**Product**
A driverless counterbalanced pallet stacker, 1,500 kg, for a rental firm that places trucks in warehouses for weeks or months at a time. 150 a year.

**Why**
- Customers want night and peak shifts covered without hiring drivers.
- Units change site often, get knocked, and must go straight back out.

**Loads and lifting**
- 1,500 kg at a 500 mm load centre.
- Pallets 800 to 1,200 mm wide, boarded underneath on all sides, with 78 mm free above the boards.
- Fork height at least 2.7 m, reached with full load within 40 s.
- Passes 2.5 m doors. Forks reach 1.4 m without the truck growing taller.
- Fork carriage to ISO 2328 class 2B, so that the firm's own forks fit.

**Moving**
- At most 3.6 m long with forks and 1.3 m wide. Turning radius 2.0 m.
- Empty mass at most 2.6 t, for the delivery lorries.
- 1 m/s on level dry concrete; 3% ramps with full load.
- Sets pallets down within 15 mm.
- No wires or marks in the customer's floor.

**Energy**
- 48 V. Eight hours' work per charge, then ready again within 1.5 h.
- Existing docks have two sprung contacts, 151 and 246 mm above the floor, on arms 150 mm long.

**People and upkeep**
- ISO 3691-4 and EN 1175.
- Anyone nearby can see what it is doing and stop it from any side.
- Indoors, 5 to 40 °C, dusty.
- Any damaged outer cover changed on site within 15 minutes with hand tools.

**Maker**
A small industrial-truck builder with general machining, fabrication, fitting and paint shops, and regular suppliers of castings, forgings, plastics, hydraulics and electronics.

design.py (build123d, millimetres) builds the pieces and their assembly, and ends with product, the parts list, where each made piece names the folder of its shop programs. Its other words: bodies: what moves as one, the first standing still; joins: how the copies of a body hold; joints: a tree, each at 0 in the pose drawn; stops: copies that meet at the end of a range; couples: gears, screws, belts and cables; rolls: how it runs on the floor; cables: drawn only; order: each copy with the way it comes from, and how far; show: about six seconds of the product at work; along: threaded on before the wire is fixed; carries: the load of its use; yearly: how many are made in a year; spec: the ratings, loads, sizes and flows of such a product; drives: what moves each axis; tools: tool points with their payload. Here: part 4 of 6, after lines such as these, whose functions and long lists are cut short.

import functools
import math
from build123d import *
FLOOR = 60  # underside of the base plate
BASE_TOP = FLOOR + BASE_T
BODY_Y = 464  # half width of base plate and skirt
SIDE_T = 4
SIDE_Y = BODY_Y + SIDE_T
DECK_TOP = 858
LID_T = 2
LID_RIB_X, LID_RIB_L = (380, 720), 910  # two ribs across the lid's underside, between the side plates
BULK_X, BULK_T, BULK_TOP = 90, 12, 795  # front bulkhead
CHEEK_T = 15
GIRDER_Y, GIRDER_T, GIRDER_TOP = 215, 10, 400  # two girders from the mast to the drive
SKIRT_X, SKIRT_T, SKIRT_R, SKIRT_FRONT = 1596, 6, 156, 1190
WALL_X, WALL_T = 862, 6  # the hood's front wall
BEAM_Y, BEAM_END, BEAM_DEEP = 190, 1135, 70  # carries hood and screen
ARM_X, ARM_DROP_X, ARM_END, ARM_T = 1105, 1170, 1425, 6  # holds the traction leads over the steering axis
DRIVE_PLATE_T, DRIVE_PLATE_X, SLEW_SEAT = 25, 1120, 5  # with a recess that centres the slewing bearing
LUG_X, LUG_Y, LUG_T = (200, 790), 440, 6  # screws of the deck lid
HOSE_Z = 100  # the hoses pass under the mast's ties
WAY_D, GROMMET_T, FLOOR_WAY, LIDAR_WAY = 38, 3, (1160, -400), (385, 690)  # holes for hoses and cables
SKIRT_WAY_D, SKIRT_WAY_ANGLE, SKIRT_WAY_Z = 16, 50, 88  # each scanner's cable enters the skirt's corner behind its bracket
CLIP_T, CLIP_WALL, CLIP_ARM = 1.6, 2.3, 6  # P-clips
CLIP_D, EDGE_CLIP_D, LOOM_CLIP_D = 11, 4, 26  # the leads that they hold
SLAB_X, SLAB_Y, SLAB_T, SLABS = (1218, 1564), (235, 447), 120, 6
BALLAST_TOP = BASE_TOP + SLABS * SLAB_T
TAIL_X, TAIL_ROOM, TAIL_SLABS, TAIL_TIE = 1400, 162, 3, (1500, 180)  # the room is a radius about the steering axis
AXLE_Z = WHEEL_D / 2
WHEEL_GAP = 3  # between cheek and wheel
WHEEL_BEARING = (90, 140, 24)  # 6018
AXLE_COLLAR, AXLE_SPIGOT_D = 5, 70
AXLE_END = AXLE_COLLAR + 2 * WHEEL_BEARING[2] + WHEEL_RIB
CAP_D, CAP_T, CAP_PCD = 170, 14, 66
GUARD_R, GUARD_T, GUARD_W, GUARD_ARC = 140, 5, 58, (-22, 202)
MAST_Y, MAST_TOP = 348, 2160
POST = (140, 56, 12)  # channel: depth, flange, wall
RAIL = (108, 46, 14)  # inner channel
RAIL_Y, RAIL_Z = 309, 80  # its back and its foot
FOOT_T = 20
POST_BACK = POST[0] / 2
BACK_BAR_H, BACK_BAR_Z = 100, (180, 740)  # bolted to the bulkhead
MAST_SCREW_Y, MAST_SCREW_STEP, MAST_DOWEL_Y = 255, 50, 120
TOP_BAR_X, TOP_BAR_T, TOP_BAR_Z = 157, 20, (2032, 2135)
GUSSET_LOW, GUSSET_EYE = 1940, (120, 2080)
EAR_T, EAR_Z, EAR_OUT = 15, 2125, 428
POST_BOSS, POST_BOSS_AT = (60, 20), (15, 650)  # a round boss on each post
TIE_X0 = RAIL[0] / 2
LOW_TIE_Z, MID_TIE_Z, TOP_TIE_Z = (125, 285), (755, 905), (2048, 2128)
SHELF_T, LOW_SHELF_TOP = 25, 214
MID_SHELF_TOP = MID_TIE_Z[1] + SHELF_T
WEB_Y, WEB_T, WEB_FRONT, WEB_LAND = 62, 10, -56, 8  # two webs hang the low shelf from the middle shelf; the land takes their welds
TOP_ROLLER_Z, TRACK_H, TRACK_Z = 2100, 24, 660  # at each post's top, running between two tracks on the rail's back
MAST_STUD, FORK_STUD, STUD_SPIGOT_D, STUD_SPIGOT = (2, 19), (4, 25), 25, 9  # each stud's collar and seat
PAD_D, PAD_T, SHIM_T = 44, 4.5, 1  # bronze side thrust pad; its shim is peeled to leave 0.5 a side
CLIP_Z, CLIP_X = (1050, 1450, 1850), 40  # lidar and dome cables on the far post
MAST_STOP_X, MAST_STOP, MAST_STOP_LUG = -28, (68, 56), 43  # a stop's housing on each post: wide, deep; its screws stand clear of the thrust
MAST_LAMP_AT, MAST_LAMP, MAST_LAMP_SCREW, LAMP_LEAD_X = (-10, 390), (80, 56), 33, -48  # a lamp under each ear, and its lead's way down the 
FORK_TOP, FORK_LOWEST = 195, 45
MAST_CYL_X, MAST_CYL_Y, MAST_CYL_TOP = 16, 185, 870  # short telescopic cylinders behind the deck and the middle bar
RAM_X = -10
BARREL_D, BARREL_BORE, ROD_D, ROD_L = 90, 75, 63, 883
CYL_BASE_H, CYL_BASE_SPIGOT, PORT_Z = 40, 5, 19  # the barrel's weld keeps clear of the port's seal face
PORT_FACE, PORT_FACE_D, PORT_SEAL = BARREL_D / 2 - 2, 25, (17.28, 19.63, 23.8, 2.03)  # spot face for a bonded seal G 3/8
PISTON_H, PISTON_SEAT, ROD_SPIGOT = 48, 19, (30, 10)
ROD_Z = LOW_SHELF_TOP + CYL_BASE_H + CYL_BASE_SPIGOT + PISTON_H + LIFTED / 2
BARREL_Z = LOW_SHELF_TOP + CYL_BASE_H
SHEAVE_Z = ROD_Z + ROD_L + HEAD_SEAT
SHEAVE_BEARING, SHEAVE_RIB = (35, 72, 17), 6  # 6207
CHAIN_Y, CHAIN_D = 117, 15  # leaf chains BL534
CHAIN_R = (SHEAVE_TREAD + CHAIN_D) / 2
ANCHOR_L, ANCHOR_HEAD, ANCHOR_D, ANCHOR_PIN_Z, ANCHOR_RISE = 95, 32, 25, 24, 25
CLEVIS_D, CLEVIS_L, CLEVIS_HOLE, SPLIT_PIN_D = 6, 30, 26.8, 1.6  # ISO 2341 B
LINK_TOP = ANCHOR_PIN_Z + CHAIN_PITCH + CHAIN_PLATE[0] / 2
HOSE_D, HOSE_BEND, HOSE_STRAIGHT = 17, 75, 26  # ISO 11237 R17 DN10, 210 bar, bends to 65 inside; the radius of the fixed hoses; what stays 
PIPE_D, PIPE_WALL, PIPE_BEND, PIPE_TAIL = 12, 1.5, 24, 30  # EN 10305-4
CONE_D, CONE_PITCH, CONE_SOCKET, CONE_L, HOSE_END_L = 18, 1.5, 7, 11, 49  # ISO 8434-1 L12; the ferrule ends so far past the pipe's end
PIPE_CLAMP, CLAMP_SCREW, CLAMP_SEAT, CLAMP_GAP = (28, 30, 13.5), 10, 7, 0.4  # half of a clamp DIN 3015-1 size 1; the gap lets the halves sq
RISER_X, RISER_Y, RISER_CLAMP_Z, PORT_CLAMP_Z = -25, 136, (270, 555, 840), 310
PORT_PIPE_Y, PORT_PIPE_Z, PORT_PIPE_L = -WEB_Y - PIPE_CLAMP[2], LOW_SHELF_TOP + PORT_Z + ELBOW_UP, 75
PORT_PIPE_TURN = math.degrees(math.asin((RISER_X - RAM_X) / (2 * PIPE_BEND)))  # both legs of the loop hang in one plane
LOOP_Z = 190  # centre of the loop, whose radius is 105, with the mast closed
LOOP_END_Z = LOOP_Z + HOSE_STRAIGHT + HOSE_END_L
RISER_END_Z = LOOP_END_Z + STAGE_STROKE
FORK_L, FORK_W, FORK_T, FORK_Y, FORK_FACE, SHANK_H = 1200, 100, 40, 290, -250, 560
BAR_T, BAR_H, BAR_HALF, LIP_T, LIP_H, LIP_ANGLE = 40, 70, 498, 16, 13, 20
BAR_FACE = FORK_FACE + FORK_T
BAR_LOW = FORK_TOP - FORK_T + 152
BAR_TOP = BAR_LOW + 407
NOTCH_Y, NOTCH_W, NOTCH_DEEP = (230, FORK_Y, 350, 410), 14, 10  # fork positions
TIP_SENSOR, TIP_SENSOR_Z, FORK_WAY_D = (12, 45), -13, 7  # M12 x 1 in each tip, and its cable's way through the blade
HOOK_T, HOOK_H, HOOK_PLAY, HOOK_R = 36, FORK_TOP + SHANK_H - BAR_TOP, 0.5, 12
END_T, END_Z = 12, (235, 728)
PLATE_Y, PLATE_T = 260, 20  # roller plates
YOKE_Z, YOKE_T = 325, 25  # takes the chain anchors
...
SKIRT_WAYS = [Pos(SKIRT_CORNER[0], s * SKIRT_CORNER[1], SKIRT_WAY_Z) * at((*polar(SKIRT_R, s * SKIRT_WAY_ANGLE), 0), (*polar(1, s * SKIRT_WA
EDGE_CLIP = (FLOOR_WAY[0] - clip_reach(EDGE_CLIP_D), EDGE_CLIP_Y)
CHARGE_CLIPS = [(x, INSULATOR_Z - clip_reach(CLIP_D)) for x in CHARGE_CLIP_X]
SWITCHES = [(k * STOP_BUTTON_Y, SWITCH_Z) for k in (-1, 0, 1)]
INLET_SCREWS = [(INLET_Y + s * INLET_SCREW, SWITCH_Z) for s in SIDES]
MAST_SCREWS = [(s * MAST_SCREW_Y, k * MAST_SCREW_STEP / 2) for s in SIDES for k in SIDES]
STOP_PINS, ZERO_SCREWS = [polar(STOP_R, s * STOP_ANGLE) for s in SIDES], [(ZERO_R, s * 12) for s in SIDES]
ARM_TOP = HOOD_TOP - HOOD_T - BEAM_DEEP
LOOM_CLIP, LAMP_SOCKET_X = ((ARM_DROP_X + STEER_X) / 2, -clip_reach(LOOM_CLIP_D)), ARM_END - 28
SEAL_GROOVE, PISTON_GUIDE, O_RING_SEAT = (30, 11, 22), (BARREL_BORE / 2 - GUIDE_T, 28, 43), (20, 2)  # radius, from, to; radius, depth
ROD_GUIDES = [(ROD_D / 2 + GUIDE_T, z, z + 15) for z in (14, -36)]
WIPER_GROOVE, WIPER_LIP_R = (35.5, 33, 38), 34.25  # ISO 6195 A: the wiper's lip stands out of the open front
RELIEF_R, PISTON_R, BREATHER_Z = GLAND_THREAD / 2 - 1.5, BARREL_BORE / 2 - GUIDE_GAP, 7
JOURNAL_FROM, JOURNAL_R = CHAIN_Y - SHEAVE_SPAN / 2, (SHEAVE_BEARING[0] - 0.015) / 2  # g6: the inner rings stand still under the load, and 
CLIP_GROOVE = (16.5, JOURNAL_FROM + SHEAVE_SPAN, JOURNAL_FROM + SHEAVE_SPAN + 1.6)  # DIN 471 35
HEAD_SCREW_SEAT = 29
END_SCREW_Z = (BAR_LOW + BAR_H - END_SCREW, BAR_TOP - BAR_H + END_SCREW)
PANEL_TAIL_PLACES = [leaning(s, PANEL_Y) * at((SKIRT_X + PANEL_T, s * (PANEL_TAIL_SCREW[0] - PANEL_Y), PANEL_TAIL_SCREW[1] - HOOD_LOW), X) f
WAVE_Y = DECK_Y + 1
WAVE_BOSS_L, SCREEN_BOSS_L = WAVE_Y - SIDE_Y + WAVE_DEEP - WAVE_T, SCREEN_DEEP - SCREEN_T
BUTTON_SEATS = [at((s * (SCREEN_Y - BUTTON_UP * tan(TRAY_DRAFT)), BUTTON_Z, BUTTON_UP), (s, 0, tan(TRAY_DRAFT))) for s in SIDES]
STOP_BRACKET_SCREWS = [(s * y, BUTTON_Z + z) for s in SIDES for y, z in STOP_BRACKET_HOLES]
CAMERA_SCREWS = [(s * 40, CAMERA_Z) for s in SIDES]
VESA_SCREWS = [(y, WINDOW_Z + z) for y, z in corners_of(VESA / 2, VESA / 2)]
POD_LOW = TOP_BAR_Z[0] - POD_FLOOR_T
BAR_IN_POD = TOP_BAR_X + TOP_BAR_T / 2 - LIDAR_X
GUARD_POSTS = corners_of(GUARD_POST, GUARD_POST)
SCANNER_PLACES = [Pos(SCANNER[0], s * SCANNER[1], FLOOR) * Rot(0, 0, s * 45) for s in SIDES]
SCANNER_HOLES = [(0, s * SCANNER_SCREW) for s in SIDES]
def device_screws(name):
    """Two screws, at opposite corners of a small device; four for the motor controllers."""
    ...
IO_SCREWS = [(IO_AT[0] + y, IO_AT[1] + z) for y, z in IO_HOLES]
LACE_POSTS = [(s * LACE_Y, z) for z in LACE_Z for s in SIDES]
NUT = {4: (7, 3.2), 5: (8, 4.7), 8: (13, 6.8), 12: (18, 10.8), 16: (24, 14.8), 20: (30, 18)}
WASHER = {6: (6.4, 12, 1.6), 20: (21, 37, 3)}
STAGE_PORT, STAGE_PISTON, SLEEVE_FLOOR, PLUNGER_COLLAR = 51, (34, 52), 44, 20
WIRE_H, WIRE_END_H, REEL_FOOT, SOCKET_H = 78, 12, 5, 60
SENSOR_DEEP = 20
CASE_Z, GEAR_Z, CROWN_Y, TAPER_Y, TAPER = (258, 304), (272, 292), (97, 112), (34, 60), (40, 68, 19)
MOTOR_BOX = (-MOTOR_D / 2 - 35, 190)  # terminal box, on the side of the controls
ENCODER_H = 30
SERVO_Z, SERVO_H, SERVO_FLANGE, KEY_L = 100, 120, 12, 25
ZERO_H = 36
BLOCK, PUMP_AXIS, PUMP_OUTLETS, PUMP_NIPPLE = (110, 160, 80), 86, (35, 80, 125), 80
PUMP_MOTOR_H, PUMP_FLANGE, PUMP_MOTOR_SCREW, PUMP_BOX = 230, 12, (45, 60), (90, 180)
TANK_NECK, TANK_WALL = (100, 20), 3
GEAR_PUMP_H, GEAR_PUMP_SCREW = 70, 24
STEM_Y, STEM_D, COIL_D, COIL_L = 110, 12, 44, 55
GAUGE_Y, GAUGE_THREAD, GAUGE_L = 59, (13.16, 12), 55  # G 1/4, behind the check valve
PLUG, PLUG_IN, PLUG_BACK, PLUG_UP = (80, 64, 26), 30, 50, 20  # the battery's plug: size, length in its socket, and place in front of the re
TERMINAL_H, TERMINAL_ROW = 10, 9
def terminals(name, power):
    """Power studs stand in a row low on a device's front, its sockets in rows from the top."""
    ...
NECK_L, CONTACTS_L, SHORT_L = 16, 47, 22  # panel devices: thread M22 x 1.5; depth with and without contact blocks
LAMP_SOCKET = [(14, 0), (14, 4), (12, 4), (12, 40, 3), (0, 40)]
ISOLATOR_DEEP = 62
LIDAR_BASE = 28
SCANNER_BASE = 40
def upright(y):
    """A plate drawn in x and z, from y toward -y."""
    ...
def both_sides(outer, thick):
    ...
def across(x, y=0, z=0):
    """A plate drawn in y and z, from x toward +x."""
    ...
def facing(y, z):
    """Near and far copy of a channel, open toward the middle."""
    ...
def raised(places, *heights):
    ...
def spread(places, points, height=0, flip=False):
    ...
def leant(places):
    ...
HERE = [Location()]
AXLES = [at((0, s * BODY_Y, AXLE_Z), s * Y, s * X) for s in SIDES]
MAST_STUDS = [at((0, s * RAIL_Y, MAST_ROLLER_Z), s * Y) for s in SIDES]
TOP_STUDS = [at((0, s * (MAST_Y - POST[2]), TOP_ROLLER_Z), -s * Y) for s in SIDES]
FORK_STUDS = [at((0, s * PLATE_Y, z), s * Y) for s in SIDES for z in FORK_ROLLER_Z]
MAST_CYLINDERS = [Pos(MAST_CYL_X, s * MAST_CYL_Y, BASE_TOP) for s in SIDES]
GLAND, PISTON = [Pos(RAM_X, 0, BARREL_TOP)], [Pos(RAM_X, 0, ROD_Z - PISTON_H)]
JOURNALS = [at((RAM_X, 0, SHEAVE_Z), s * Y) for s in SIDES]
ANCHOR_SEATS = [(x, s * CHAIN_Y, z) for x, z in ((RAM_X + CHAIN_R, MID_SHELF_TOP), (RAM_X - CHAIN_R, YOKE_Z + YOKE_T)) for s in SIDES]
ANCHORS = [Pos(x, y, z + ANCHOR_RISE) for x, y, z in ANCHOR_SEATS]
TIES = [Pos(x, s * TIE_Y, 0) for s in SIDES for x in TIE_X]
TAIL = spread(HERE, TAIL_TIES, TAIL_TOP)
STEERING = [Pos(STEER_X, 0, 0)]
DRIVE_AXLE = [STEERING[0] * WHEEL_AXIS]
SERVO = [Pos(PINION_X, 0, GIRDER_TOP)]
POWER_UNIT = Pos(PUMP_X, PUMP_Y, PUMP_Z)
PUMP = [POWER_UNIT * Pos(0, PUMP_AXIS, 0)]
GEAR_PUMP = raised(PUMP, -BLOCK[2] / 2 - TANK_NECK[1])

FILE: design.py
VALVE_STEM = [POWER_UNIT * across(BLOCK[0] / 2, STEM_Y)]
PANEL = [across(BOARD_PANEL_X)]
HOOD_SIDES = [leaning(s, PANEL_Y) for s in SIDES]
FANS = [p * at((VENT[0], 0, VENT[1] - HOOD_LOW), -s * Y) for s, p in zip(SIDES, HOOD_SIDES)]
LAMPS = [Location(REAR_FACE) * Pos(s * LAMP_Y, LAMP_UP) for s in SIDES]
SCREEN = [across(SCREEN_X)]
LIDAR = [Pos(LIDAR_X, 0, 0)]
WIRE_CASE = [at((WIRE_X, WIRE_Y + WIRE_OUTLET, BASE_TOP), Z, Y)]
REEL_SEAT, SOCKET_SEAT = [Pos(*REEL_AT, YOKE_Z + YOKE_T)], [Pos(*REEL_WAY, BASE_TOP)]
FORKS = leant([Pos(FORK_FACE, 0, FORK_TOP) * upright(s * FORK_Y + FORK_W / 2) for s in SIDES])
PAD_SEATS = raised(MAST_STUDS, sum(MAST_STUD)) + raised(FORK_STUDS, sum(FORK_STUD))
CLIPS = [at((CLIP_X - clip_reach(CLIP_D), MAST_Y, z), Y) for z in CLIP_Z] + [at((x, s * GIRDER_Y, z), -s * Y, Z) for s in SIDES for x, z in CHARGE_CLIPS]

EDGE_CLIPS, LOOM_CLIPS = [at((*EDGE_CLIP, FLOOR), -Z)], [at((*LOOM_CLIP, ARM_TOP), Z, Y)]
LAMP_CLIPS = [at((LAMP_LEAD_X + clip_reach(EDGE_CLIP_D), s * MAST_Y, z), s * Y, -X) for s in SIDES for z in CLIP_Z[1:]]
MAST_STOPS = [at((MAST_STOP_X, s * MAST_Y, SWITCH_Z), s * Y, -s * X) for s in SIDES]
MAST_LAMPS = [at((MAST_LAMP_AT[0], s * MAST_LAMP_AT[1], EAR_Z), -Z) for s in SIDES]
START_SEAT, LAMP_SOCKET_SEAT = [at((WALL_X, START_Y, SWITCH_Z), -X)], [at((LAMP_SOCKET_X, 0, ARM_TOP - ARM_T), -Z)]
SCREEN_STOPS = [SCREEN[0] * seat for seat in BUTTON_SEATS]
CUP_FLOORS = [at((CUP_FLOOR, y, z), -X) for y, z in SWITCHES]
PORT = [at((RAM_X, -PORT_FACE, LOW_SHELF_TOP + PORT_Z), -Y)]
PORT_PIPE = Pos(RAM_X, PORT_PIPE_Y, PORT_PIPE_Z) * Rot(0, 0, PORT_PIPE_TURN)
PIPE_ENDS = [at((RISER_X + PIPE_BEND + PIPE_TAIL, RISER_Y, HOSE_Z), X), at((RISER_X, RISER_Y - 2 * PIPE_BEND, RISER_END_Z), -Z),
             PORT_PIPE * at((0, -2 * PIPE_BEND, LOOP_END_Z - PORT_PIPE_Z), -Z), at(PORT_PIPE.position, -Z)]
CLAMPS = [at((RISER_X, RISER_Y, z), X, -Y) for z in RISER_CLAMP_Z] + [at((RAM_X, PORT_PIPE_Y, PORT_CLAMP_Z), -Y)]
BEACON_SEAT = [at((LIDAR_X + 3, 0, POD_LOW), -Z)]
CAMERA_SEAT, BOX_SEAT = leant([at((BAR_FACE, 0, CAMERA_UP), -X)]), leant([at((HANGER_X, 0, BOX_Z), -X)])
EYE_SEATS = leant([at((HANGER_X, s * EYE_Y, EYE_Z), -X) for s in SIDES])
INSULATOR_X = SKIRT_X - SKIRT_T - INSULATOR[2]
INSULATOR_SEATS = [at((INSULATOR_X, y, INSULATOR_Z + z), -X) for y, z in corners_of(CONTACT_SCREW_Y, CONTACT_Z[1] - INSULATOR_Z) + corners_of(*INSULATOR_SCREW)]
POLES = [at((INSULATOR_X, -s * POLE_Y, z), -X, -s * Y) for s, z in zip(SIDES, CONTACT_Z)]
BIG_DEVICES = [name for name, row in DEVICES.items() if row[-1] == 6]

PLACES = {
    # chassis
    "Base plate": [Pos(0, 0, FLOOR)], "Girder": both_sides(GIRDER_Y + GIRDER_T, GIRDER_T), "Bulkhead": [across(BULK_X)], "Axle cheek": both_sides(BODY_Y, CHEEK_T),
    "Side plate": both_sides(SIDE_Y, SIDE_T), "Wheel guard": [Pos(0, s * (BODY_Y + GUARD_W / 2), AXLE_Z) * Rot(90, 0, 0) * Rot(0, 0, GUARD_ARC[0]) for s in SIDES],
    "Skirt": HERE, "Drive plate": [Pos(STEER_X, 0, GIRDER_TOP - DRIVE_PLATE_T)], "Hood wall": HERE, "Screen beam": [Pos(0, 0, HOOD_TOP - HOOD_T)],
    "Bulkhead rib": [Pos(0, 0, BACK_BAR_Z[1] - BULK_T / 2)], "Switch cup": [across(WALL_X + WALL_T, y, z) for y, z in SWITCHES],
    "Cable arm": [Pos(0, 0, ARM_TOP - ARM_T)], "Loom bush": [Pos(LOOM_X, 0, HOOD_TOP - HOOD_T - WALL_T)] + [Pos(x, 0, ARM_TOP - ARM_T) for x in (ARM_DROP_X, STEER_X)],
    "Slot grommet": [across(WALL_X, *way) for way in (WALL_WAY, NEAR_WALL_WAY, BATTERY_WAY)], "Skirt grommet": spread(SKIRT_WAYS, [(0, 0)], 0, True),
    "Grommet": [at((*FLOOR_WAY, BASE_TOP), -Z)] + [at((BULK_X + BULK_T, y, z), -X) for y, z in BULKHEAD_WAYS],
    "Cable clip": CLIPS, "Edge clip": EDGE_CLIPS + LAMP_CLIPS, "Loom clip": LOOM_CLIPS, "Clip screw": raised(CLIPS + EDGE_CLIPS + LOOM_CLIPS + LAMP_CLIPS, CLIP_T),
    "Lid lug": [Pos(x, s * LUG_Y, DECK_TOP - LID_T - LUG_T) * Rot(0, 0, 90 - 90 * s) for s in SIDES for x in LUG_X],
    "Ballast slab": [p * Pos(0, 0, k * SLAB_T) if s > 0 else p * Pos(0, 0, -(k + 1) * SLAB_T) for k in range(SLABS) for s, p in ((-1, Pos(0, 0, BASE_TOP) * Rot(180, 0, 0)), (1, Pos(0, 0, BASE_TOP)))],
    "Tail slab": [Pos(0, 0, GIRDER_TOP + k * SLAB_T) for k in range(TAIL_SLABS)], "Tie rod": raised(TIES, BALLAST_TOP + 36), "Tail rod": raised(TAIL, 28),
    "Tie washer": raised(TIES, BALLAST_TOP) + TAIL, "Tie nut": raised(TIES, BALLAST_TOP + WASHER[20][2]) + raised(TAIL, WASHER[20][2]) + spread(TIES, [(0, 0)], FLOOR, True),
    # load wheels
    "Stub axle": AXLES, "Wheel hub": raised(AXLES, WHEEL_GAP), "Load tyre": raised(AXLES, WHEEL_GAP), "Wheel spacer": raised(AXLES, AXLE_COLLAR + WHEEL_BEARING[2]),
    "Wheel bearing inner": raised(AXLES, AXLE_COLLAR, AXLE_END - WHEEL_BEARING[2]), "Wheel bearing outer": raised(AXLES, AXLE_COLLAR, AXLE_END - WHEEL_BEARING[2]),
    "Hub cap": raised(AXLES, AXLE_END), "Cap screw": spread(AXLES, circle_of(CAP_PCD, 3, 90), AXLE_END + CAP_T),
    # outer mast
    "Post": facing(MAST_Y, BASE_TOP)[:1], "Cable post": facing(MAST_Y, BASE_TOP)[1:], "Mast foot": [Pos(0, 0, BASE_TOP - FOOT_T)], "Back bar": [across(POST_BACK, 0, z) for z in BACK_BAR_Z],
    "Middle bar": [across(POST_BACK)], "Top bar": [across(TOP_BAR_X)], "Gusset": both_sides(MAST_Y, POST[2]), "Ear": [Pos(0, 0, EAR_Z + EAR_T) * Rot(180, 0, 0), Pos(0, 0, EAR_Z)],
    "Post boss": [at((POST_BOSS_AT[0], s * MAST_Y, POST_BOSS_AT[1]), s * Y) for s in SIDES],
    "Mast stop box": MAST_STOPS, "Mast stop": raised(MAST_STOPS, MAST_STOP[1]), "Mast lamp": MAST_LAMPS,
    "Post screw": spread(MAST_STOPS, [(0, s * MAST_STOP_LUG) for s in SIDES], REEL_FOOT) + spread(MAST_LAMPS, [(s * MAST_LAMP_SCREW, 0) for s in SIDES], REEL_FOOT),
    "Top stud": TOP_STUDS, "Top roller inner": raised(TOP_STUDS, MAST_STUD[0]), "Top roller": raised(TOP_STUDS, MAST_STUD[0]), "Top shim": raised(TOP_STUDS, sum(MAST_STUD)),
    "Top pad": raised(TOP_STUDS, sum(MAST_STUD) + SHIM_T), "Top screw": spread(TOP_STUDS, [(0, 0)], -POST[2], True),
    "Mast screw": spread([across(BULK_X + BULK_T, 0, z) for z in BACK_BAR_Z], MAST_SCREWS), "Mast dowel": [across(POST_BACK, s * MAST_DOWEL_Y, BACK_BAR_Z[1]) for s in SIDES],
    "Mast barrel": MAST_CYLINDERS, "Mast sleeve": MAST_CYLINDERS, "Mast plunger": MAST_CYLINDERS, "Foot screw": spread(MAST_CYLINDERS, [(0, 0)], -FOOT_T, True),
    "Height encoder": WIRE_CASE, "Reel socket": SOCKET_SEAT,
    "Reel screw": spread(WIRE_CASE, [(s * WIRE_SCREW, 0) for s in SIDES], REEL_FOOT) + spread(SOCKET_SEAT, [(s * SOCKET_SCREW, 0) for s in SIDES], REEL_FOOT)
    + spread(REEL_SEAT, [(REEL_SCREW[0], s * REEL_SCREW[1]) for s in SIDES], REEL_FOOT),
    # inner mast
    "Rail": facing(RAIL_Y, RAIL_Z), "Low tie": [across(TIE_X0)], "Middle tie": [across(TIE_X0)], "Top tie": [across(TIE_X0)], "Low shelf": [Pos(0, 0, LOW_SHELF_TOP - SHELF_T)],
    "Track": [Pos(k * (RAIL[0] - RAIL[2]) / 2, s * (RAIL_Y + TRACK_H / 2), TRACK_Z) for s in SIDES for k in SIDES],
    "Shelf web": both_sides(WEB_Y, WEB_T), "Stop block": both_sides(PLATE_Y, PLATE_T), "Middle shelf": [Pos(0, 0, MID_TIE_Z[1])],
    "Shelf screw": raised(MAST_CYLINDERS, MID_SHELF_TOP - BASE_TOP) + [at((RAM_X, 0, LOW_SHELF_TOP - SHELF_T), -Z)],
    "Roller stud": MAST_STUDS, "Carriage stud": FORK_STUDS, "Pad shim": PAD_SEATS, "Thrust pad": raised(PAD_SEATS, SHIM_T), "Pad screw": raised(PAD_SEATS, SHIM_T + PAD_T - 0.3),
    "Mast roller inner": raised(MAST_STUDS, MAST_STUD[0]), "Mast roller": raised(MAST_STUDS, MAST_STUD[0]), "Fork roller inner": raised(FORK_STUDS, FORK_STUD[0]), "Fork roller": raised(FORK_STUDS, FORK_STUD[0]),
    # free lift
    "Hose guide": HERE, "Riser pipe": [Pos(RISER_X, RISER_Y, HOSE_Z)], "Port pipe": [PORT_PIPE], "Pipe nut": PIPE_ENDS, "Hose end": PIPE_ENDS[:3],
    "Pipe clamp": spread(CLAMPS, [(0, 0)], 0, True) + CLAMPS, "Clamp screw": spread(CLAMPS, [(CLAMP_SCREW, 0)], PIPE_CLAMP[2] - CLAMP_SEAT),
    "Cylinder base": [Pos(RAM_X, 0, LOW_SHELF_TOP) * Rot(0, 0, 180)], "Barrel": [Pos(RAM_X, 0, BARREL_Z)], "Gland": GLAND,
    "Rod guide ring": raised(GLAND, *[guide[1] for guide in ROD_GUIDES]), "Breather": [GLAND[0] * at((0, BARREL_D / 2, BREATHER_Z), Y)],
    "Wiper": raised(GLAND, WIPER_GROOVE[1]), "Port seal ring": PORT, "Port seal lip": PORT, "Port elbow": raised(PORT, PORT_SEAL[3]),
    "Piston rod": [Pos(RAM_X, 0, ROD_Z)], "Piston": PISTON, "Piston guide ring": raised(PISTON, PISTON_GUIDE[1]), "Piston screw": [at((RAM_X, 0, ROD_Z - PISTON_H + PISTON_SEAT), -Z)],
    "Piston seal": raised(PISTON, SEAL_GROOVE[1] + 0.5), "Piston O-ring": [Pos(RAM_X, 0, ROD_Z - O_RING_SEAT[1] / 2)],
    "Crosshead": JOURNALS[:1], "Crosshead screw": [Pos(RAM_X, 0, SHEAVE_Z + HEAD_SCREW_SEAT)], "Sheave": raised(JOURNALS, CHAIN_Y), "Circlip": raised(JOURNALS, CLIP_GROOVE[1] + 0.05),
    "Sheave bearing inner": raised(JOURNALS, JOURNAL_FROM, CHAIN_Y + SHEAVE_RIB / 2), "Sheave bearing outer": raised(JOURNALS, JOURNAL_FROM, CHAIN_Y + SHEAVE_RIB / 2),
    "Sheave spacer": raised(JOURNALS, CHAIN_Y - SHEAVE_RIB / 2), "Chain anchor": ANCHORS, "Chain link": raised(ANCHORS, ANCHOR_PIN_Z), "Anchor pin": [p * at((0, ANCHOR_D / 2, ANCHOR_PIN_Z), Y) for p in ANCHORS],
    "Split pin": [p * Pos(0, ANCHOR_D / 2 - CLEVIS_HOLE, ANCHOR_PIN_Z + CLEVIS_D / 2) for p in ANCHORS],
    "Anchor nut": [Pos(*seat) for seat in ANCHOR_SEATS] + [at((x, y, z - SHELF_T - k * NUT[16][1]), -Z) for k in (0, 1) for x, y, z in ANCHOR_SEATS],
    # carriage
    "Hook bar": leant([at((BAR_FACE, 0, BAR_LOW + BAR_H), -Z, Y), at((BAR_FACE, 0, BAR_TOP - BAR_H), Z, -Y)]), "Roller plate": both_sides(PLATE_Y, PLATE_T), "Chain yoke": [Pos(0, 0, YOKE_Z)],
    "Fork": FORKS, "Tip sensor": [p * at((1 - FORK_L, TIP_SENSOR_Z, FORK_W / 2), -X) for p in FORKS], "Latch screw": leant([Pos(BAR_FACE + LIP_T / 2, s * FORK_Y, BAR_TOP - NOTCH_DEEP + 55) for s in SIDES]),
    "Fork hook": leant([Pos(BAR_FACE, s * FORK_Y, z) * Rot(turn, 0, 0) for s in SIDES for z, turn in ((BAR_TOP, 90), (BAR_LOW - HOOK_PLAY, -90))]),
    "End post": leant([Pos(BAR_FACE + BAR_T / 2, 0, 0) * at((0, s * BAR_HALF, 0), s * Y, -s * X) for s in SIDES]),
    "End screw": leant([at((BAR_FACE + BAR_T / 2, s * (BAR_HALF + END_T), z), s * Y) for s in SIDES for z in END_SCREW_Z]),
    "Wire end": [at((WIRE_X, WIRE_Y, YOKE_Z), -Z)], "Cable reel": REEL_SEAT, "Sensor plate": leant([across(HANGER_X)]), "Fork sensor": EYE_SEATS, "Pallet camera": CAMERA_SEAT, "Sensor box": BOX_SEAT,
    "Sensor screw": spread(CAMERA_SEAT + BOX_SEAT, [(s * CAMERA_SCREW, 0) for s in SIDES], SENSOR_DEEP) + spread(EYE_SEATS, [(s * EYE_SCREW, 0) for s in SIDES], SENSOR_DEEP),
    # drive and steering
    "Slewing outer ring": raised(STEERING, SLEW_Z), "Slewing inner ring": raised(STEERING, SLEW_Z), "Slewing screw": spread(STEERING, circle_of(SLEW_PCO, SLEW_N, 15), GIRDER_TOP),
    "Ring gear": raised(STEERING, RING_Z), "Gear dowel": spread(STEERING, [RING_DOWEL], RING_Z), "Motor adapter": raised(STEERING, ADAPTER_Z),
    "Drive screw": spread(STEERING, circle_of(SLEW_PCI, SLEW_N), ADAPTER_Z + ADAPTER_FLOOR), "Gearbox housing": STEERING, "Gearbox input": STEERING,
    "Gearbox layshaft": [Pos(STEER_X, LAY_Y, 0)], "Gearbox output": DRIVE_AXLE, "Gearbox bearing": raised(DRIVE_AXLE, *TAPER_Y), "Gearbox seal": raised(DRIVE_AXLE, 24),
    "Drive rim": DRIVE_AXLE, "Drive tyre": raised(DRIVE_AXLE, -DRIVE_W / 2), "Wheel bolt": spread(DRIVE_AXLE, circle_of(WHEEL_PCD, WHEEL_BOLTS), HUB_FACE - RIM_WEB, True),
    "Traction stator": raised(STEERING, MOTOR_Z), "Traction rotor": raised(STEERING, MOTOR_Z), "Brake body": raised(STEERING, MOTOR_Z + MOTOR_H), "Brake disc": raised(STEERING, MOTOR_Z + MOTOR_H),
    "Motor encoder": raised(STEERING, MOTOR_Z + MOTOR_H + BRAKE_H), "Motor screw": spread(STEERING, circle_of(MOTOR_PCD, 4, 45), MOTOR_Z + MOTOR_FLANGE),
    "Steering stop screw": [across(STEER_X + ADAPTER_D / 2, 0, MOTOR_Z - ADAPTER_FLANGE / 2)], "Steering stop pin": spread(STEERING, STOP_PINS, GIRDER_TOP + STOP_PIN_UP),
    "Zero switch": [Pos(STEER_X + ZERO_R, 0, GIRDER_TOP)], "Switch screw": spread(STEERING, ZERO_SCREWS, GIRDER_TOP + ZERO_H),
    "Steering gearhead": SERVO, "Steering output": SERVO, "Steering stator": raised(SERVO, SERVO_Z), "Steering rotor": raised(SERVO, SERVO_Z),
    "Servo screw": spread(SERVO, circle_of(SERVO_PCD, 4, 45), SERVO_FLANGE), "Pinion": [Pos(PINION_X, 0, PINION_Z)], "Pinion key": [Pos(PINION_X + PINION_BORE / 2 - 3, 0, PINION_Z + PINION_H / 2)],
    "Pinion washer": [at((PINION_X, 0, PINION_Z), -Z)], "Pinion screw": [at((PINION_X, 0, PINION_Z - 2), -Z)],
    # supply and controls
    "Valve block": [POWER_UNIT], "Pump motor": raised(PUMP, BLOCK[2] / 2), "Pump motor screw": spread(PUMP, corners_of(*PUMP_MOTOR_SCREW), BLOCK[2] / 2 + PUMP_FLANGE),
    "Gear pump": GEAR_PUMP, "Gear pump screw": spread(GEAR_PUMP, [(s * GEAR_PUMP_SCREW, 0) for s in SIDES], -GEAR_PUMP_H, True),
    "Oil tank": raised(PUMP, -BLOCK[2] / 2), "Tank band": raised(GEAR_PUMP, TANK_NECK[1] / 2), "Valve coil": VALVE_STEM, "Coil nut": raised(VALVE_STEM, COIL_L),
    "Pump screw": [at((PUMP_X + s * PUMP_SCREW, GIRDER_Y, PUMP_Z), -Y) for s in SIDES], "Pressure sensor": [POWER_UNIT * across(BLOCK[0] / 2, GAUGE_Y)],
    "Battery plug": [at((BATTERY_X + BATTERY[0] / 2 - PLUG_BACK - PLUG_IN, 0, BASE_TOP + BATTERY[2] + PLUG_UP), X, Z)],
    "Battery": [Pos(BATTERY_X, 0, BASE_TOP)], "Battery screw": spread(HERE, BATTERY_SCREWS, BASE_TOP + 5),
    "Electrical panel": PANEL, "Panel spacer": spread(PANEL, BOARD_PANEL_SCREWS, -SPACER_L), "Panel screw": spread(PANEL, BOARD_PANEL_SCREWS, BOARD_PANEL_T),
    **{name: spread(PANEL, [row[:2]], BOARD_PANEL_T) for name, row in DEVICES.items()},
    "Controller screw": spread(PANEL, [p for name in BIG_DEVICES for p in device_screws(name)], BOARD_PANEL_T + DEVICE_FOOT),
    "Device screw": spread(PANEL, [p for name in DEVICES if name not in BIG_DEVICES for p in device_screws(name)], BOARD_PANEL_T + DEVICE_FOOT),
    "IO board": spread(PANEL, [IO_AT], BOARD_PANEL_T + IO_RISE), "Board standoff": spread(PANEL, IO_SCREWS, BOARD_PANEL_T), "Board screw": spread(PANEL, IO_SCREWS, BOARD_PANEL_T + IO_RISE + IO_BOARD[2]),
    "Lacing post": spread(PANEL, LACE_POSTS, BOARD_PANEL_T), "Lacing bar": spread(PANEL, [(0, z) for z in LACE_Z], BOARD_PANEL_T + LACE_RISE),
    "Lacing screw": spread(PANEL, LACE_POSTS, BOARD_PANEL_T + LACE_RISE + LACE_BAR[2]),
    "Stop button": CUP_FLOORS[::2], "Isolator": raised(CUP_FLOORS[1:2], -CUP_T), "Start button": START_SEAT, "Lamp socket": LAMP_SOCKET_SEAT,
    "Charge inlet": [at((WALL_X, INLET_Y, SWITCH_Z), -X)], "Inlet screw": [at((WALL_X - 4, y, z), -X) for y, z in INLET_SCREWS],
    "Panel nut": CUP_FLOORS[1:2] + [place for seats, wall in ((CUP_FLOORS[::2], CUP_T), (START_SEAT, WALL_T), (LAMP_SOCKET_SEAT, ARM_T), (SCREEN_STOPS, SCREEN_T + BRACKET_T), (BEACON_SEAT, POD_FLOOR_T))
                                    for place in spread(seats, [(0, 0)], -wall, True)],
    # bumper and charging plates
    "Bumper plate": [Pos(0, 0, FLOOR - BUMPER_T)], "Bumper tab": both_sides(BODY_Y + TAB_T, TAB_T), "Bumper screw": spread(HERE, BUMPER_SCREWS, FLOOR - BUMPER_T, True),
    "Tab screw": [at((x, s * (BODY_Y + TAB_T), TAB_SCREW_Z), s * Y) for s in SIDES for x in TAB_SCREW_X], "Contact edge": [Pos(0, 0, FLOOR - BUMPER_T / 2)],
    "Scanner bracket": SCANNER_PLACES, "Scanner base": raised(SCANNER_PLACES, BRACKET_T), "Scanner head": raised(SCANNER_PLACES, BRACKET_T + SCANNER_BASE),
    "Scanner screw": spread(SCANNER_PLACES, SCANNER_HOLES, -BUMPER_T, True),
    "Insulator": [across(INSULATOR_X, 0, INSULATOR_Z)], "Charging plate": [at((SKIRT_X - SKIRT_T, 0, z), X, -s * Y) for s, z in zip(SIDES, CONTACT_Z)],
    "Pole stud": raised(POLES, POLE_L - POLE_DEEP - INSULATOR[2]), "Pole nut": POLES + raised(POLES, NUT[8][1] + LUG[1]), "Cable lug": raised(POLES, NUT[8][1]),
    "Insulator washer": INSULATOR_SEATS, "Insulator screw": raised(INSULATOR_SEATS, WASHER[6][2]),
    # covers
    "Near hood side": HOOD_SIDES[:1], "Far hood side": HOOD_SIDES[1:],
    "Side screw": [p * at((PANEL_SCREW_X, s * PANEL_T, z - HOOD_LOW), s * Y) for s, p in zip(SIDES, HOOD_SIDES) for z in PANEL_SCREW_Z] + PANEL_TAIL_PLACES,
    "Fan": FANS, "Fan stud": spread(FANS, corners_of(FAN_STUD / 2, FAN_STUD / 2), -PANEL_T), "Fan nut": spread(FANS, corners_of(FAN_STUD / 2, FAN_STUD / 2), FAN_T),
    "Hood": HERE, "Hood catch": both_sides(CATCH_Y, CATCH_T), "Fascia": HERE, "Lamp": LAMPS, "Lamp nut": spread(LAMPS, [(-LAMP_STUD, 0), (LAMP_STUD, 0)], -HOOD_T, True),
    "Hood sleeve": spread(HERE, HOOD_SCREWS, HOOD_TOP - HOOD_T), "Hood washer": spread(HERE, HOOD_SCREWS, HOOD_TOP + FASCIA_T), "Hood screw": spread(HERE, HOOD_SCREWS, HOOD_TOP + FASCIA_T + WASHER[6][2]),
    "Near wave panel": [upright(-WAVE_Y)], "Far wave panel": [at((0, WAVE_Y, 0), Y, -X)], "Panel peg": [at((x, s * SIDE_Y, z), s * Y) for s in SIDES for x, z in WAVE_PEGS],
    "Panel boss": [at((x, s * SIDE_Y, z), s * Y) for s in SIDES for x, z in WAVE_BOSSES], "Boss screw": [at((x, s * BODY_Y, z), -s * Y) for s in SIDES for x, z in WAVE_BOSSES],
    "Deck lid": [Pos(0, 0, DECK_TOP)], "Lid rib": [Pos(x, 0, DECK_TOP - LID_T) for x in LID_RIB_X], "Lid screw": [Pos(x, s * LUG_Y, DECK_TOP) for s in SIDES for x in LUG_X],
    # screen
    "Screen shell": SCREEN, "Screen back": SCREEN, "Screen boss": spread(SCREEN, SCREEN_BOSSES), "Screen screw": spread(SCREEN, SCREEN_BOSSES, -BACK_T, True),
    "Display": spread(SCREEN, [(0, WINDOW_Z)]), "Display glass": spread(SCREEN, [(0, WINDOW_Z)], SCREEN_BOSS_L), "Camera": spread(SCREEN, [(0, CAMERA_Z)]),

    "Display screw": spread(SCREEN, VESA_SCREWS + CAMERA_SCREWS, -BACK_T, True), "Screen stop": SCREEN_STOPS,
    "Stop bracket": [SCREEN[0] * Pos(0, BUTTON_Z) * Rot(0, 0, 90 - 90 * s) for s in SIDES], "Bracket screw": spread(SCREEN, STOP_BRACKET_SCREWS, -BACK_T, True),
    "Screen seat": [Pos(0, 0, HOOD_TOP - HOOD_T)], "Screen foot screw": [Pos(FOOT_SCREW_X, y, SCREEN_LOW + BACK_T) for y in FOOT_SCREW_Y],
    # lidar
    "Lidar shelf": raised(LIDAR, TOP_BAR_Z[1]), "Lidar shelf screw": spread(LIDAR, [(BAR_IN_POD, s * POD_SCREW_Y) for s in SIDES], LIDAR_SHELF_TOP),
    "Lidar base": raised(LIDAR, LIDAR_SHELF_TOP), "Lidar head": raised(LIDAR, LIDAR_SHELF_TOP + LIDAR_BASE),
    "Lidar screw": spread(LIDAR, [(LIDAR_SCREW[0], s * LIDAR_SCREW[1]) for s in SIDES], TOP_BAR_Z[1], True),
    "Pod standoff": spread(LIDAR, GUARD_POSTS, LIDAR_SHELF_TOP), "Lidar pod": raised(LIDAR, POD_LOW), "Guard post": spread(LIDAR, GUARD_POSTS, POD_TOP),
    "Lidar guard": raised(LIDAR, HEIGHT - GUARD_DISC[1]), "Guard screw": spread(LIDAR, GUARD_POSTS, HEIGHT), "Pod floor": raised(LIDAR, POD_LOW), "Beacon": BEACON_SEAT,
    "Pod screw": spread(LIDAR, [(BAR_IN_POD, s * POD_SCREW_Y) for s in SIDES], POD_LOW, True)}


def placed(name, piece):
    return [place * piece for place in PLACES[name]]


# ================================================================ chains, hoses and cables
RED, DARK, ORANGE, SIGNAL, BUS, STOP = "red rubber", "black rubber", "orange rubber", "grey rubber", "#5a2d82 rubber", "#3a3a3a rubber"


def cable(d, finish, *way, bend=None):
    """A run of straight lengths and bends of over three diameters; a body's name comes before the corners that it carries."""
    body, corners = "frame", []
    for step in way:
        if isinstance(step, str):
            body = step
        else:
            corners.append((body, Vector(step)))
    legs = [(b - a).normalized() for (_, a), (_, b) in zip(corners, corners[1:])]
    through = [(*corners[0], legs[0])]
    for (body, point), before, after in zip(corners[1:], legs, legs[1:]):
        reach = (bend or 3.3 * d) * tan(before.get_angle(after) / 2)
        through += [(body, point - before * reach, before), (body, point + after * reach, after)][:2 if reach > 0.1 else 1]
    through.append((*corners[-1], legs[-1]))
    return {"d": d, "finish": finish, "through": [[body, [round(v, 2) for v in point], [round(v, 4) for v in leg]] for body, point, leg in through]}


def point_on(name, number, *local):
    return (PLACES[name][number] * Pos(*local)).position


def stud(name, k):
    return point_on(name, 0, *terminals(name, True)[k]) + X * TERMINAL_H


def socket(name, k):
    return point_on(name, 0, *terminals(name, False)[k]) + X * TERMINAL_H


def plug(name):
    return point_on("IO board", 0, *IO_PLUGS[name], IO_BOARD[2] + 9)


def into(terminal, layer):
    """The last two corners of a lead, which comes down to the panel from a layer in front of it."""
    return (layer, terminal.Y, terminal.Z), terminal


def jumper(d, finish, first, second, layer):
    return cable(d, finish, first, into(first, layer)[0], *into(second, layer))


def leaf_chain(y):
    top = ANCHOR_RISE + LINK_TOP
    over = [["ram", [RAM_X + x, y, SHEAVE_Z + z], [-z / CHAIN_R, 0, x / CHAIN_R]] for x, z in (polar(CHAIN_R, angle) for angle in range(0, 181, 45))]
    return {"d": CHAIN_D, "finish": "blackened steel",
            "through": [["inner mast", [RAM_X + CHAIN_R, y, MID_SHELF_TOP + top], [0, 0, 1]], *over, ["carriage", [RAM_X - CHAIN_R, y, YOKE_Z + YOKE_T + top], [0, 0, -1]]]}


def safety(lead):
    return socket("Safety controller", SAFETY_LEADS.index(lead))


def strip(lead):
    return socket("Terminal strip", STRIP_LEADS.index(lead))


def relay(lead):
    return socket("Safety relay", RELAY_LEADS.index(lead))


def hose(outlet, *way):
    return cable(HOSE_D, DARK, point_on("Valve block", 0, -PUMP_NIPPLE, PUMP_OUTLETS[outlet], 0), *way, bend=HOSE_BEND)


def rolling_hose():
    """It hangs in one plane from the riser to the port's pipe; the loop rises half as far as the inner mast, as the sleeve does."""
    fixed, moving = (point_on("Hose end", k, 0, 0, HOSE_END_L) for k in (1, 2))
    start, end = Vector(fixed.X, fixed.Y, LOOP_Z), Vector(moving.X, moving.Y, LOOP_Z)
    level, middle = (end - start).normalized(), (start + end) / 2
    loop = [("far sleeve", middle - level * c - Z * s, (level * s - Z * c).normalized()) for c, s in (polar((end - start).length / 2, angle) for angle in range(0, 181, 45))]
    way = [("frame", fixed, -Z), *loop, ("inner mast", moving, Z)]
    return {"d": HOSE_D, "finish": DARK, "through": [[body, [round(v, 2) for v in point], [round(v, 4) + 0.0 for v in leg]] for body, point, leg in way]}


def over_the_motor(d, finish, start, place, terminal, layer):
    """Free to twist along the steering axis, then over the cable arm and through its clip; place is the lead's own in the bundle."""
    out, y = place
    up, down, top = STEER_X + 3 + out, ARM_DROP_X - 3 - out, ARM_TOP + clip_rise(LOOM_CLIP_D) + out
    return cable(d, finish, "steering", *start, "frame", (up, y, 1000), (up, y, top), (down, y, top), (down, y, 1090), (layer, 4 * y, 980), *into(terminal, layer))


def along_girder(s, z, layer):
    """From the mast's foot through the bulkhead, along a girder and up."""
    y = s * (GIRDER_Y - 11)
    return (150, s * 8, z), (270, y, z), (layer, y, z), (layer, y, 440)


def down_the_post(aside, layer):
    """From the lidar pod through the gusset's eye, the far post's clips, the bulkhead and the hood's wall."""
    y, z = MAST_Y + clip_rise(CLIP_D), WALL_WAY[1] + 6
    way = [(145, 250, 2070), (GUSSET_EYE[0], 305, GUSSET_EYE[1]), (GUSSET_EYE[0], 378, GUSSET_EYE[1]), (CLIP_X, y + 6, 1980), (CLIP_X, y, 1900), (CLIP_X, y, 820), (CLIP_X, *LIDAR_WAY),
           (820, *LIDAR_WAY), (820, 364, z), (layer, 364, z)]
    return [Vector(point) + Vector(aside, 0, -aside) for point in way]


def through_the_foot(x, y, layer):
    """From the screen down through shell, seat and beam."""
    return (LOOM_X + x, y, 1320), (LOOM_X + x, y, LOOM_LOW), (layer, 6 * y, 1070)


def below_the_stop(s, y, slot, layer):
    """From a mast stop's housing down the post, through the bulkhead and the hood's wall."""
    way = [(MAST_STOP_X, y, SWITCH_Z - MAST_STOP[0] / 2), (MAST_STOP_X, y, LIDAR_WAY[1]), (795, y, LIDAR_WAY[1]), (795, *slot), (layer, *slot)]
    return [(along, s * out, up) for along, out, up in way]


def inside_the_skirt(s):
    """Through the skirt's corner, and on the base plate between skirt and ballast."""
    corner = lambda radius, angle, z: Vector(SKIRT_CORNER[0], s * SKIRT_CORNER[1], z) + Vector(*polar(radius, s * angle))
    y, z = s * (BODY_Y - SKIRT_T + SLAB_Y[1]) / 2, BASE_TOP + 3.2
    return corner(135, SKIRT_WAY_ANGLE, SKIRT_WAY_Z), corner(144, 70, z + 3), (SKIRT_CORNER[0], y, z), (1120, y, z), (1004, s * 392, z), (1004, s * 392, LACE_Z[0])


PLUG_END = point_on("Battery plug", 0, 0, 0, PLUG[0])
ISOLATOR_STUDS = [Vector(CUP_FLOOR + CUP_T + ISOLATOR_DEEP, s * 18, SWITCH_Z) for s in SIDES]
INLET_STUDS = [Vector(WALL_X + INLET[2], INLET_Y + s * 14, SWITCH_Z) for s in SIDES]
PUMP_BOX_X, PUMP_BOX_Z = PUMP_X + PUMP_BOX[0], PUMP_Z + BLOCK[2] / 2 + PUMP_BOX[1]
MOTOR_BOX_X, MOTOR_BOX_TOP, BRAKE_TOP = STEER_X + MOTOR_BOX[0] + 17, MOTOR_Z + MOTOR_BOX[1] + 35, MOTOR_Z + MOTOR_H + BRAKE_H
WIRE_BACK, LIDAR_Z, LOOM_LOW = WIRE_Y + WIRE_OUTLET + 39, LIDAR_SHELF_TOP + LIDAR_BASE / 2, HOOD_TOP - BEAM_DEEP - 10
BARREL_PORT_X, CHARGE_Y, EDGE_Z = MAST_CYL_X + STAGE_PORT, GIRDER_Y - clip_rise(CLIP_D), FLOOR - clip_rise(EDGE_CLIP_D)
LUG_ENDS = [point_on("Cable lug", k, LUG[2], 0, LUG[3] / 2) for k in (0, 1)]
TRACTION, PUMP_DRIVE, SERVO_DRIVE = "Traction controller", "Pump controller", "Steering drive"
BOTH = [(0, -1, "near"), (1, 1, "far")]

# Supply rails
#   48 V, 250 A fuse: battery, its plug, isolator, main fuse, main contactor of 400 A, the three drives; 35 mm2, the steering drive 4 mm2 behind its own fuse of 30 A.
#   The minus rail is the traction controller's stud.
#   48 V, 5 A: a control fuse to each drive's key-switch input. It feeds the drive's logic and precharges its capacitors, and only then does the main contactor close.
#   48 V, 135 A charging, one hour for eight of work: upper plate, charge contactor, main fuse, isolator, battery; lower plate to minus; 35 mm2. The plates are dead until the IO board closes that contactor.
#   The capped inlet in the hood's wall joins the same rail past that contactor, so that a hand charger wakes a flat battery; its plug bridges two pilot contacts.
#   24 V, 15 A: control fuse, converter; then safety controller, computer, network switch, IO board and terminal strip; 1.5 mm2. The IO board makes its own 5 V.
#   The strip's fused outlets feed display, lidar and carriage, and part their hybrid cables' data and signal cores.
# Motors and coils
#   Traction motor, 55 A and 150 A peak, its encoder and, through the safety relay, its brake: traction controller, 200 A; three leads of 16 mm2 and the signal cables rise along the steering axis to the cable arm.
#   Pump motor, 110 A, its encoder and, through the safety relay, the lowering valve: pump controller, 200 A; three leads of 25 mm2 and two signal cables through the hood's wall.
#   Steering servo, 11 A and 22 A peak, its encoder and the zero switch: steering drive, 30 A; a cable each.
#   Fans, lamps, warning dome, sounder and charge contactor: a switched output of the IO board each, on two cores. The lamps unplug at the cable arm, with slack to draw the hood back 300.
#   Each mast lamp shares the output of its side's rear lamp; its lead passes through the mast stop's housing.
# Sensors
#   Lidar: 24 V from the strip and Ethernet to the switch, one hybrid cable up the far post. Display and camera: computer, through the screen's foot.
#   Carriage, over the cable reel's slip ring and the strip: pallet camera to the switch, both pallet sensors to the IO board's inputs, both tip sensors to the safety controller.
#   Height encoder, battery, drives and IO board: the computer's CAN bus.
# Stop circuit, two channels
#   The six stop buttons and the contact edge drop the main contactor, the drives' enable and the safety relay; the start button resets them.
#   That relay's two force-guided contacts lie in series in the brake's coil, and two more in the lowering valve's, so that the brake falls in and the valve shuts whatever the motor controllers do.
#   Its feedback contacts are read before each start. A scanner or a tip sensor takes the enable and the relay, and the truck goes on when the way is clear.
#   While a hand charger's plug is in, its pilot contacts keep main contactor, enable and relay off, so that the truck can't drive away (EN 1175).
#   The safety controller has leads of its own from the traction, steering and height encoders, and Ethernet to the computer. It picks the scanners' fields by speed and steering angle,
#   and the short docking field at creep speed only. Forks first, or with the forks over 500 high, it allows 0.3 m/s, from which the laden truck stops in 70.
#   The pressure sensor weighs the load in the free lift; over 1650 kg, only lowering is allowed.
CABLES = [
    *[leaf_chain(s * CHAIN_Y) for s in SIDES],
    # hoses DN10: each cylinder has its own from the valve block, and a hose-burst valve in its port
    hose(0, (420, PUMP_Y + PUMP_OUTLETS[0], PUMP_Z), (350, 250, 220), (225, MAST_CYL_Y, 150), (170, MAST_CYL_Y, HOSE_Z), (BARREL_PORT_X, MAST_CYL_Y, HOSE_Z)),
    hose(1, (370, PUMP_Y + PUMP_OUTLETS[1], PUMP_Z), (290, 275, 265), (250, RISER_Y, 200), (200, RISER_Y, HOSE_Z), point_on("Hose end", 0, 0, 0, HOSE_END_L)),
    hose(2, (310, PUMP_Y + PUMP_OUTLETS[2], PUMP_Z), (230, 290, 280), (230, -70, 280), (260, -MAST_CYL_Y, 200), (200, -MAST_CYL_Y, HOSE_Z), (BARREL_PORT_X, -MAST_CYL_Y, HOSE_Z)),
    rolling_hose(),
    # 48 V
    *[cable(11, finish, PLUG_END + Y * y, (1050, y, PLUG_END.Z), *into(terminal, 1050)) for finish, y, terminal in ((RED, -14, ISOLATOR_STUDS[1]), (DARK, 14, stud(TRACTION, 1)))],
    jumper(11, RED, ISOLATOR_STUDS[0], stud("Fuse holder", 0), 1038), jumper(11, RED, stud("Fuse holder", 1), stud("Main contactor", 0), 1018),
    jumper(11, RED, stud("Main contactor", 1), stud(TRACTION, 0), 1030), jumper(11, RED, stud(TRACTION, 0), stud(PUMP_DRIVE, 0), 1012), jumper(11, DARK, stud(TRACTION, 1), stud(PUMP_DRIVE, 1), 1026),
    jumper(5, RED, stud("Main contactor", 1), stud("Steering fuse", 0), 1002), jumper(5, RED, stud("Steering fuse", 1), stud(SERVO_DRIVE, 0), 1000), jumper(5, DARK, stud(TRACTION, 1), stud(SERVO_DRIVE, 1), 992),
    *[jumper(3, RED, socket("Fuse holder", 1 + k), socket(drive, 5), 984 + 4 * k) for k, drive in enumerate((SERVO_DRIVE, TRACTION, PUMP_DRIVE))],
    jumper(11, RED, stud("Charge contactor", 1), stud("Fuse holder", 1), 1030), jumper(11, RED, INLET_STUDS[0], stud("Fuse holder", 1), 1044), jumper(11, DARK, INLET_STUDS[1], stud(PUMP_DRIVE, 1), 1038),
    *[cable(11, finish, end, (end.X, s * CHARGE_Y, end.Z), (1490, s * CHARGE_Y, end.Z), (1420, s * CHARGE_Y, INSULATOR_Z), (1062, s * CHARGE_Y, INSULATOR_Z), (1062, s * CHARGE_Y, 450), *into(terminal, 1062))
      for finish, s, end, terminal in ((RED, -1, LUG_ENDS[1], stud("Charge contactor", 0)), (DARK, 1, LUG_ENDS[0], stud(TRACTION, 1)))],
    jumper(4, RED, socket("Fuse holder", 0), stud("Converter", 1), 1000), jumper(4, DARK, stud(SERVO_DRIVE, 1), stud("Converter", 0), 1006),
    # motors, brake, encoders and valve
    *[over_the_motor(8, ORANGE, [(MOTOR_BOX_X, 20 * k, MOTOR_BOX_TOP), (MOTOR_BOX_X, 20 * k, 780)], polar(4.7, angle), stud(TRACTION, 3 + k), 1020) for k, angle in ((-1, 210), (0, 330), (1, 90))],
    *[over_the_motor(6, finish, [(STEER_X + x, 0, BRAKE_TOP + ENCODER_H), (STEER_X + x, 0, 800)], polar(9.3, angle), terminal, 1008)
      for finish, x, angle, terminal in ((SIGNAL, 8, 30, socket(TRACTION, 3)), (STOP, -8, 150, safety("speed")))],
    over_the_motor(4, DARK, [(STEER_X, 48, BRAKE_TOP), (STEER_X, 48, 800)], polar(9.3, 270), relay("brake"), 1002),
    jumper(4, DARK, socket(TRACTION, 4), relay("brake in"), 996), jumper(5, DARK, socket(PUMP_DRIVE, 4), relay("valve in"), 1006),
    *[cable(9, ORANGE, (PUMP_BOX_X, y, PUMP_BOX_Z), (780, y, PUMP_BOX_Z), (780, y, WALL_WAY[1]), (1010, y, WALL_WAY[1]), *into(stud(PUMP_DRIVE, 2 + k), 1010)) for k, y in enumerate((293, 308, 323))],
    cable(5, SIGNAL, (PUMP_BOX_X, 340, PUMP_BOX_Z), (800, 340, PUMP_BOX_Z), (800, 340, WALL_WAY[1]), (1020, 340, WALL_WAY[1]), *into(socket(PUMP_DRIVE, 3), 1020)),
    cable(5, DARK, point_on("Valve coil", 0, 0, COIL_D / 2 + 16, COIL_L / 2), point_on("Valve coil", 0, 0, WALL_WAY[1] - PUMP_Z - 10, COIL_L / 2), (820, 352, WALL_WAY[1] - 10), (1026, 352, WALL_WAY[1] - 10),
          *into(relay("valve"), 1026)),
    *[cable(d, finish, point_on("Steering stator", 0, -40, y, z), into(point_on("Steering stator", 0, 0, y, z), layer)[0], *into(terminal, layer))
      for d, finish, y, z, terminal, layer in ((8, ORANGE, 0, 60, stud(SERVO_DRIVE, 2), 1040), (6, SIGNAL, 5, 100, socket(SERVO_DRIVE, 4), 1032), (6, STOP, -5, 100, safety("steering angle"), 1024))],
    cable(4, SIGNAL, *[point_on("Zero switch", 0, x, y, ZERO_H / 2) for x, y in ((0, -19), (0, -45), (-42, -112), (-102, -150), (1030 - STEER_X - ZERO_R, -175))], *into(socket(SERVO_DRIVE, 3), 1030)),
    # 24 V
    *[jumper(6, DARK, socket("Converter", k), terminal, 1004 + 7 * k) for k, terminal in enumerate((strip("supply"), safety("supply"), plug("supply"), socket("Computer", 0), socket("Network switch", 0)))],
    jumper(4, DARK, plug("sounder"), socket("Sounder", 0), 1034), jumper(4, DARK, plug("charge contactor"), socket("Charge contactor", 0), 999),
    *[cable(3, DARK, point_on("Fan", k, -FAN / 2, 0, FAN_T / 2), point_on("Fan", k, 1016 - VENT[0], 0, FAN_T / 2), *into(plug(f"{side} fan"), 1016)) for k, _, side in BOTH],
    *[cable(4, DARK, point_on("Lamp", k, 0, 0, 0), point_on("Lamp", k, 0, 0, -50), (1280, s * 200, 830), (LAMP_SOCKET_X, s * 5, 1090), point_on("Lamp socket", 0, 0, -s * 5, LAMP_SOCKET[-1][1])) for k, s, _ in BOTH],
    *[cable(4, DARK, point_on("Lamp socket", 0, 0, -s * 4, -SHORT_L), (LAMP_SOCKET_X, s * 4, ARM_TOP + 44), (1340, s * 36, ARM_TOP + 3), (ARM_X - 16, s * 36, ARM_TOP + 3), (ARM_X - 16, s * 36, 1120),
            (1022, s * 60, 1060), *into(plug(f"{side} lamp"), 1022)) for _, s, side in BOTH],
    # CAN bus and Ethernet
    jumper(5, BUS, socket("Computer", 1), plug("bus in"), 990), jumper(5, BUS, plug("bus out"), socket(PUMP_DRIVE, 0), 1000), jumper(5, BUS, socket(PUMP_DRIVE, 1), socket(TRACTION, 2), 992),
    jumper(5, BUS, socket(TRACTION, 1), socket(SERVO_DRIVE, 2), 992), cable(5, BUS, PLUG_END, (1036, 0, PLUG_END.Z), *into(socket(SERVO_DRIVE, 1), 1036)),
    *[jumper(6, SIGNAL, terminal, socket("Network switch", 1 + k), layer)
      for k, (terminal, layer) in enumerate(((strip("camera network"), 970), (strip("lidar network"), 978), (socket("Computer", 2), 1000), (safety("network"), 1004)))],
    # mast and carriage
    cable(6, DARK, (LIDAR_X - 48, 0, LIDAR_Z), (115, 0, LIDAR_Z), (115, 0, 2068), (147, 100, 2068), *down_the_post(2, 1032), *into(strip("lidar"), 1032)),
    cable(4, DARK, point_on("Beacon", 0, 0, 0, -SHORT_L), point_on("Beacon", 0, 0, 0, -65), (198, 135, 2095), (198, 135, 2147), (142, 135, 2147), (142, 135, 2073), *down_the_post(-3, 1027), *into(plug("dome"), 1027)),
    *[cable(5, finish, (WIRE_X, WIRE_BACK, z), (WIRE_X, WIRE_BACK + 20, z), (30, WIRE_BACK + 20, z), (50, -8, z), *along_girder(-1, z, layer), *into(terminal, layer)) for finish, z, terminal, layer in ((BUS, HOSE_Z, plug("mast"), 1014), (STOP, HOSE_Z + 9, safety("height"), 1008))],
    cable(1, "steel", (WIRE_X, WIRE_Y, BASE_TOP + WIRE_H), "carriage", (WIRE_X, WIRE_Y, YOKE_Z - WIRE_END_H)),
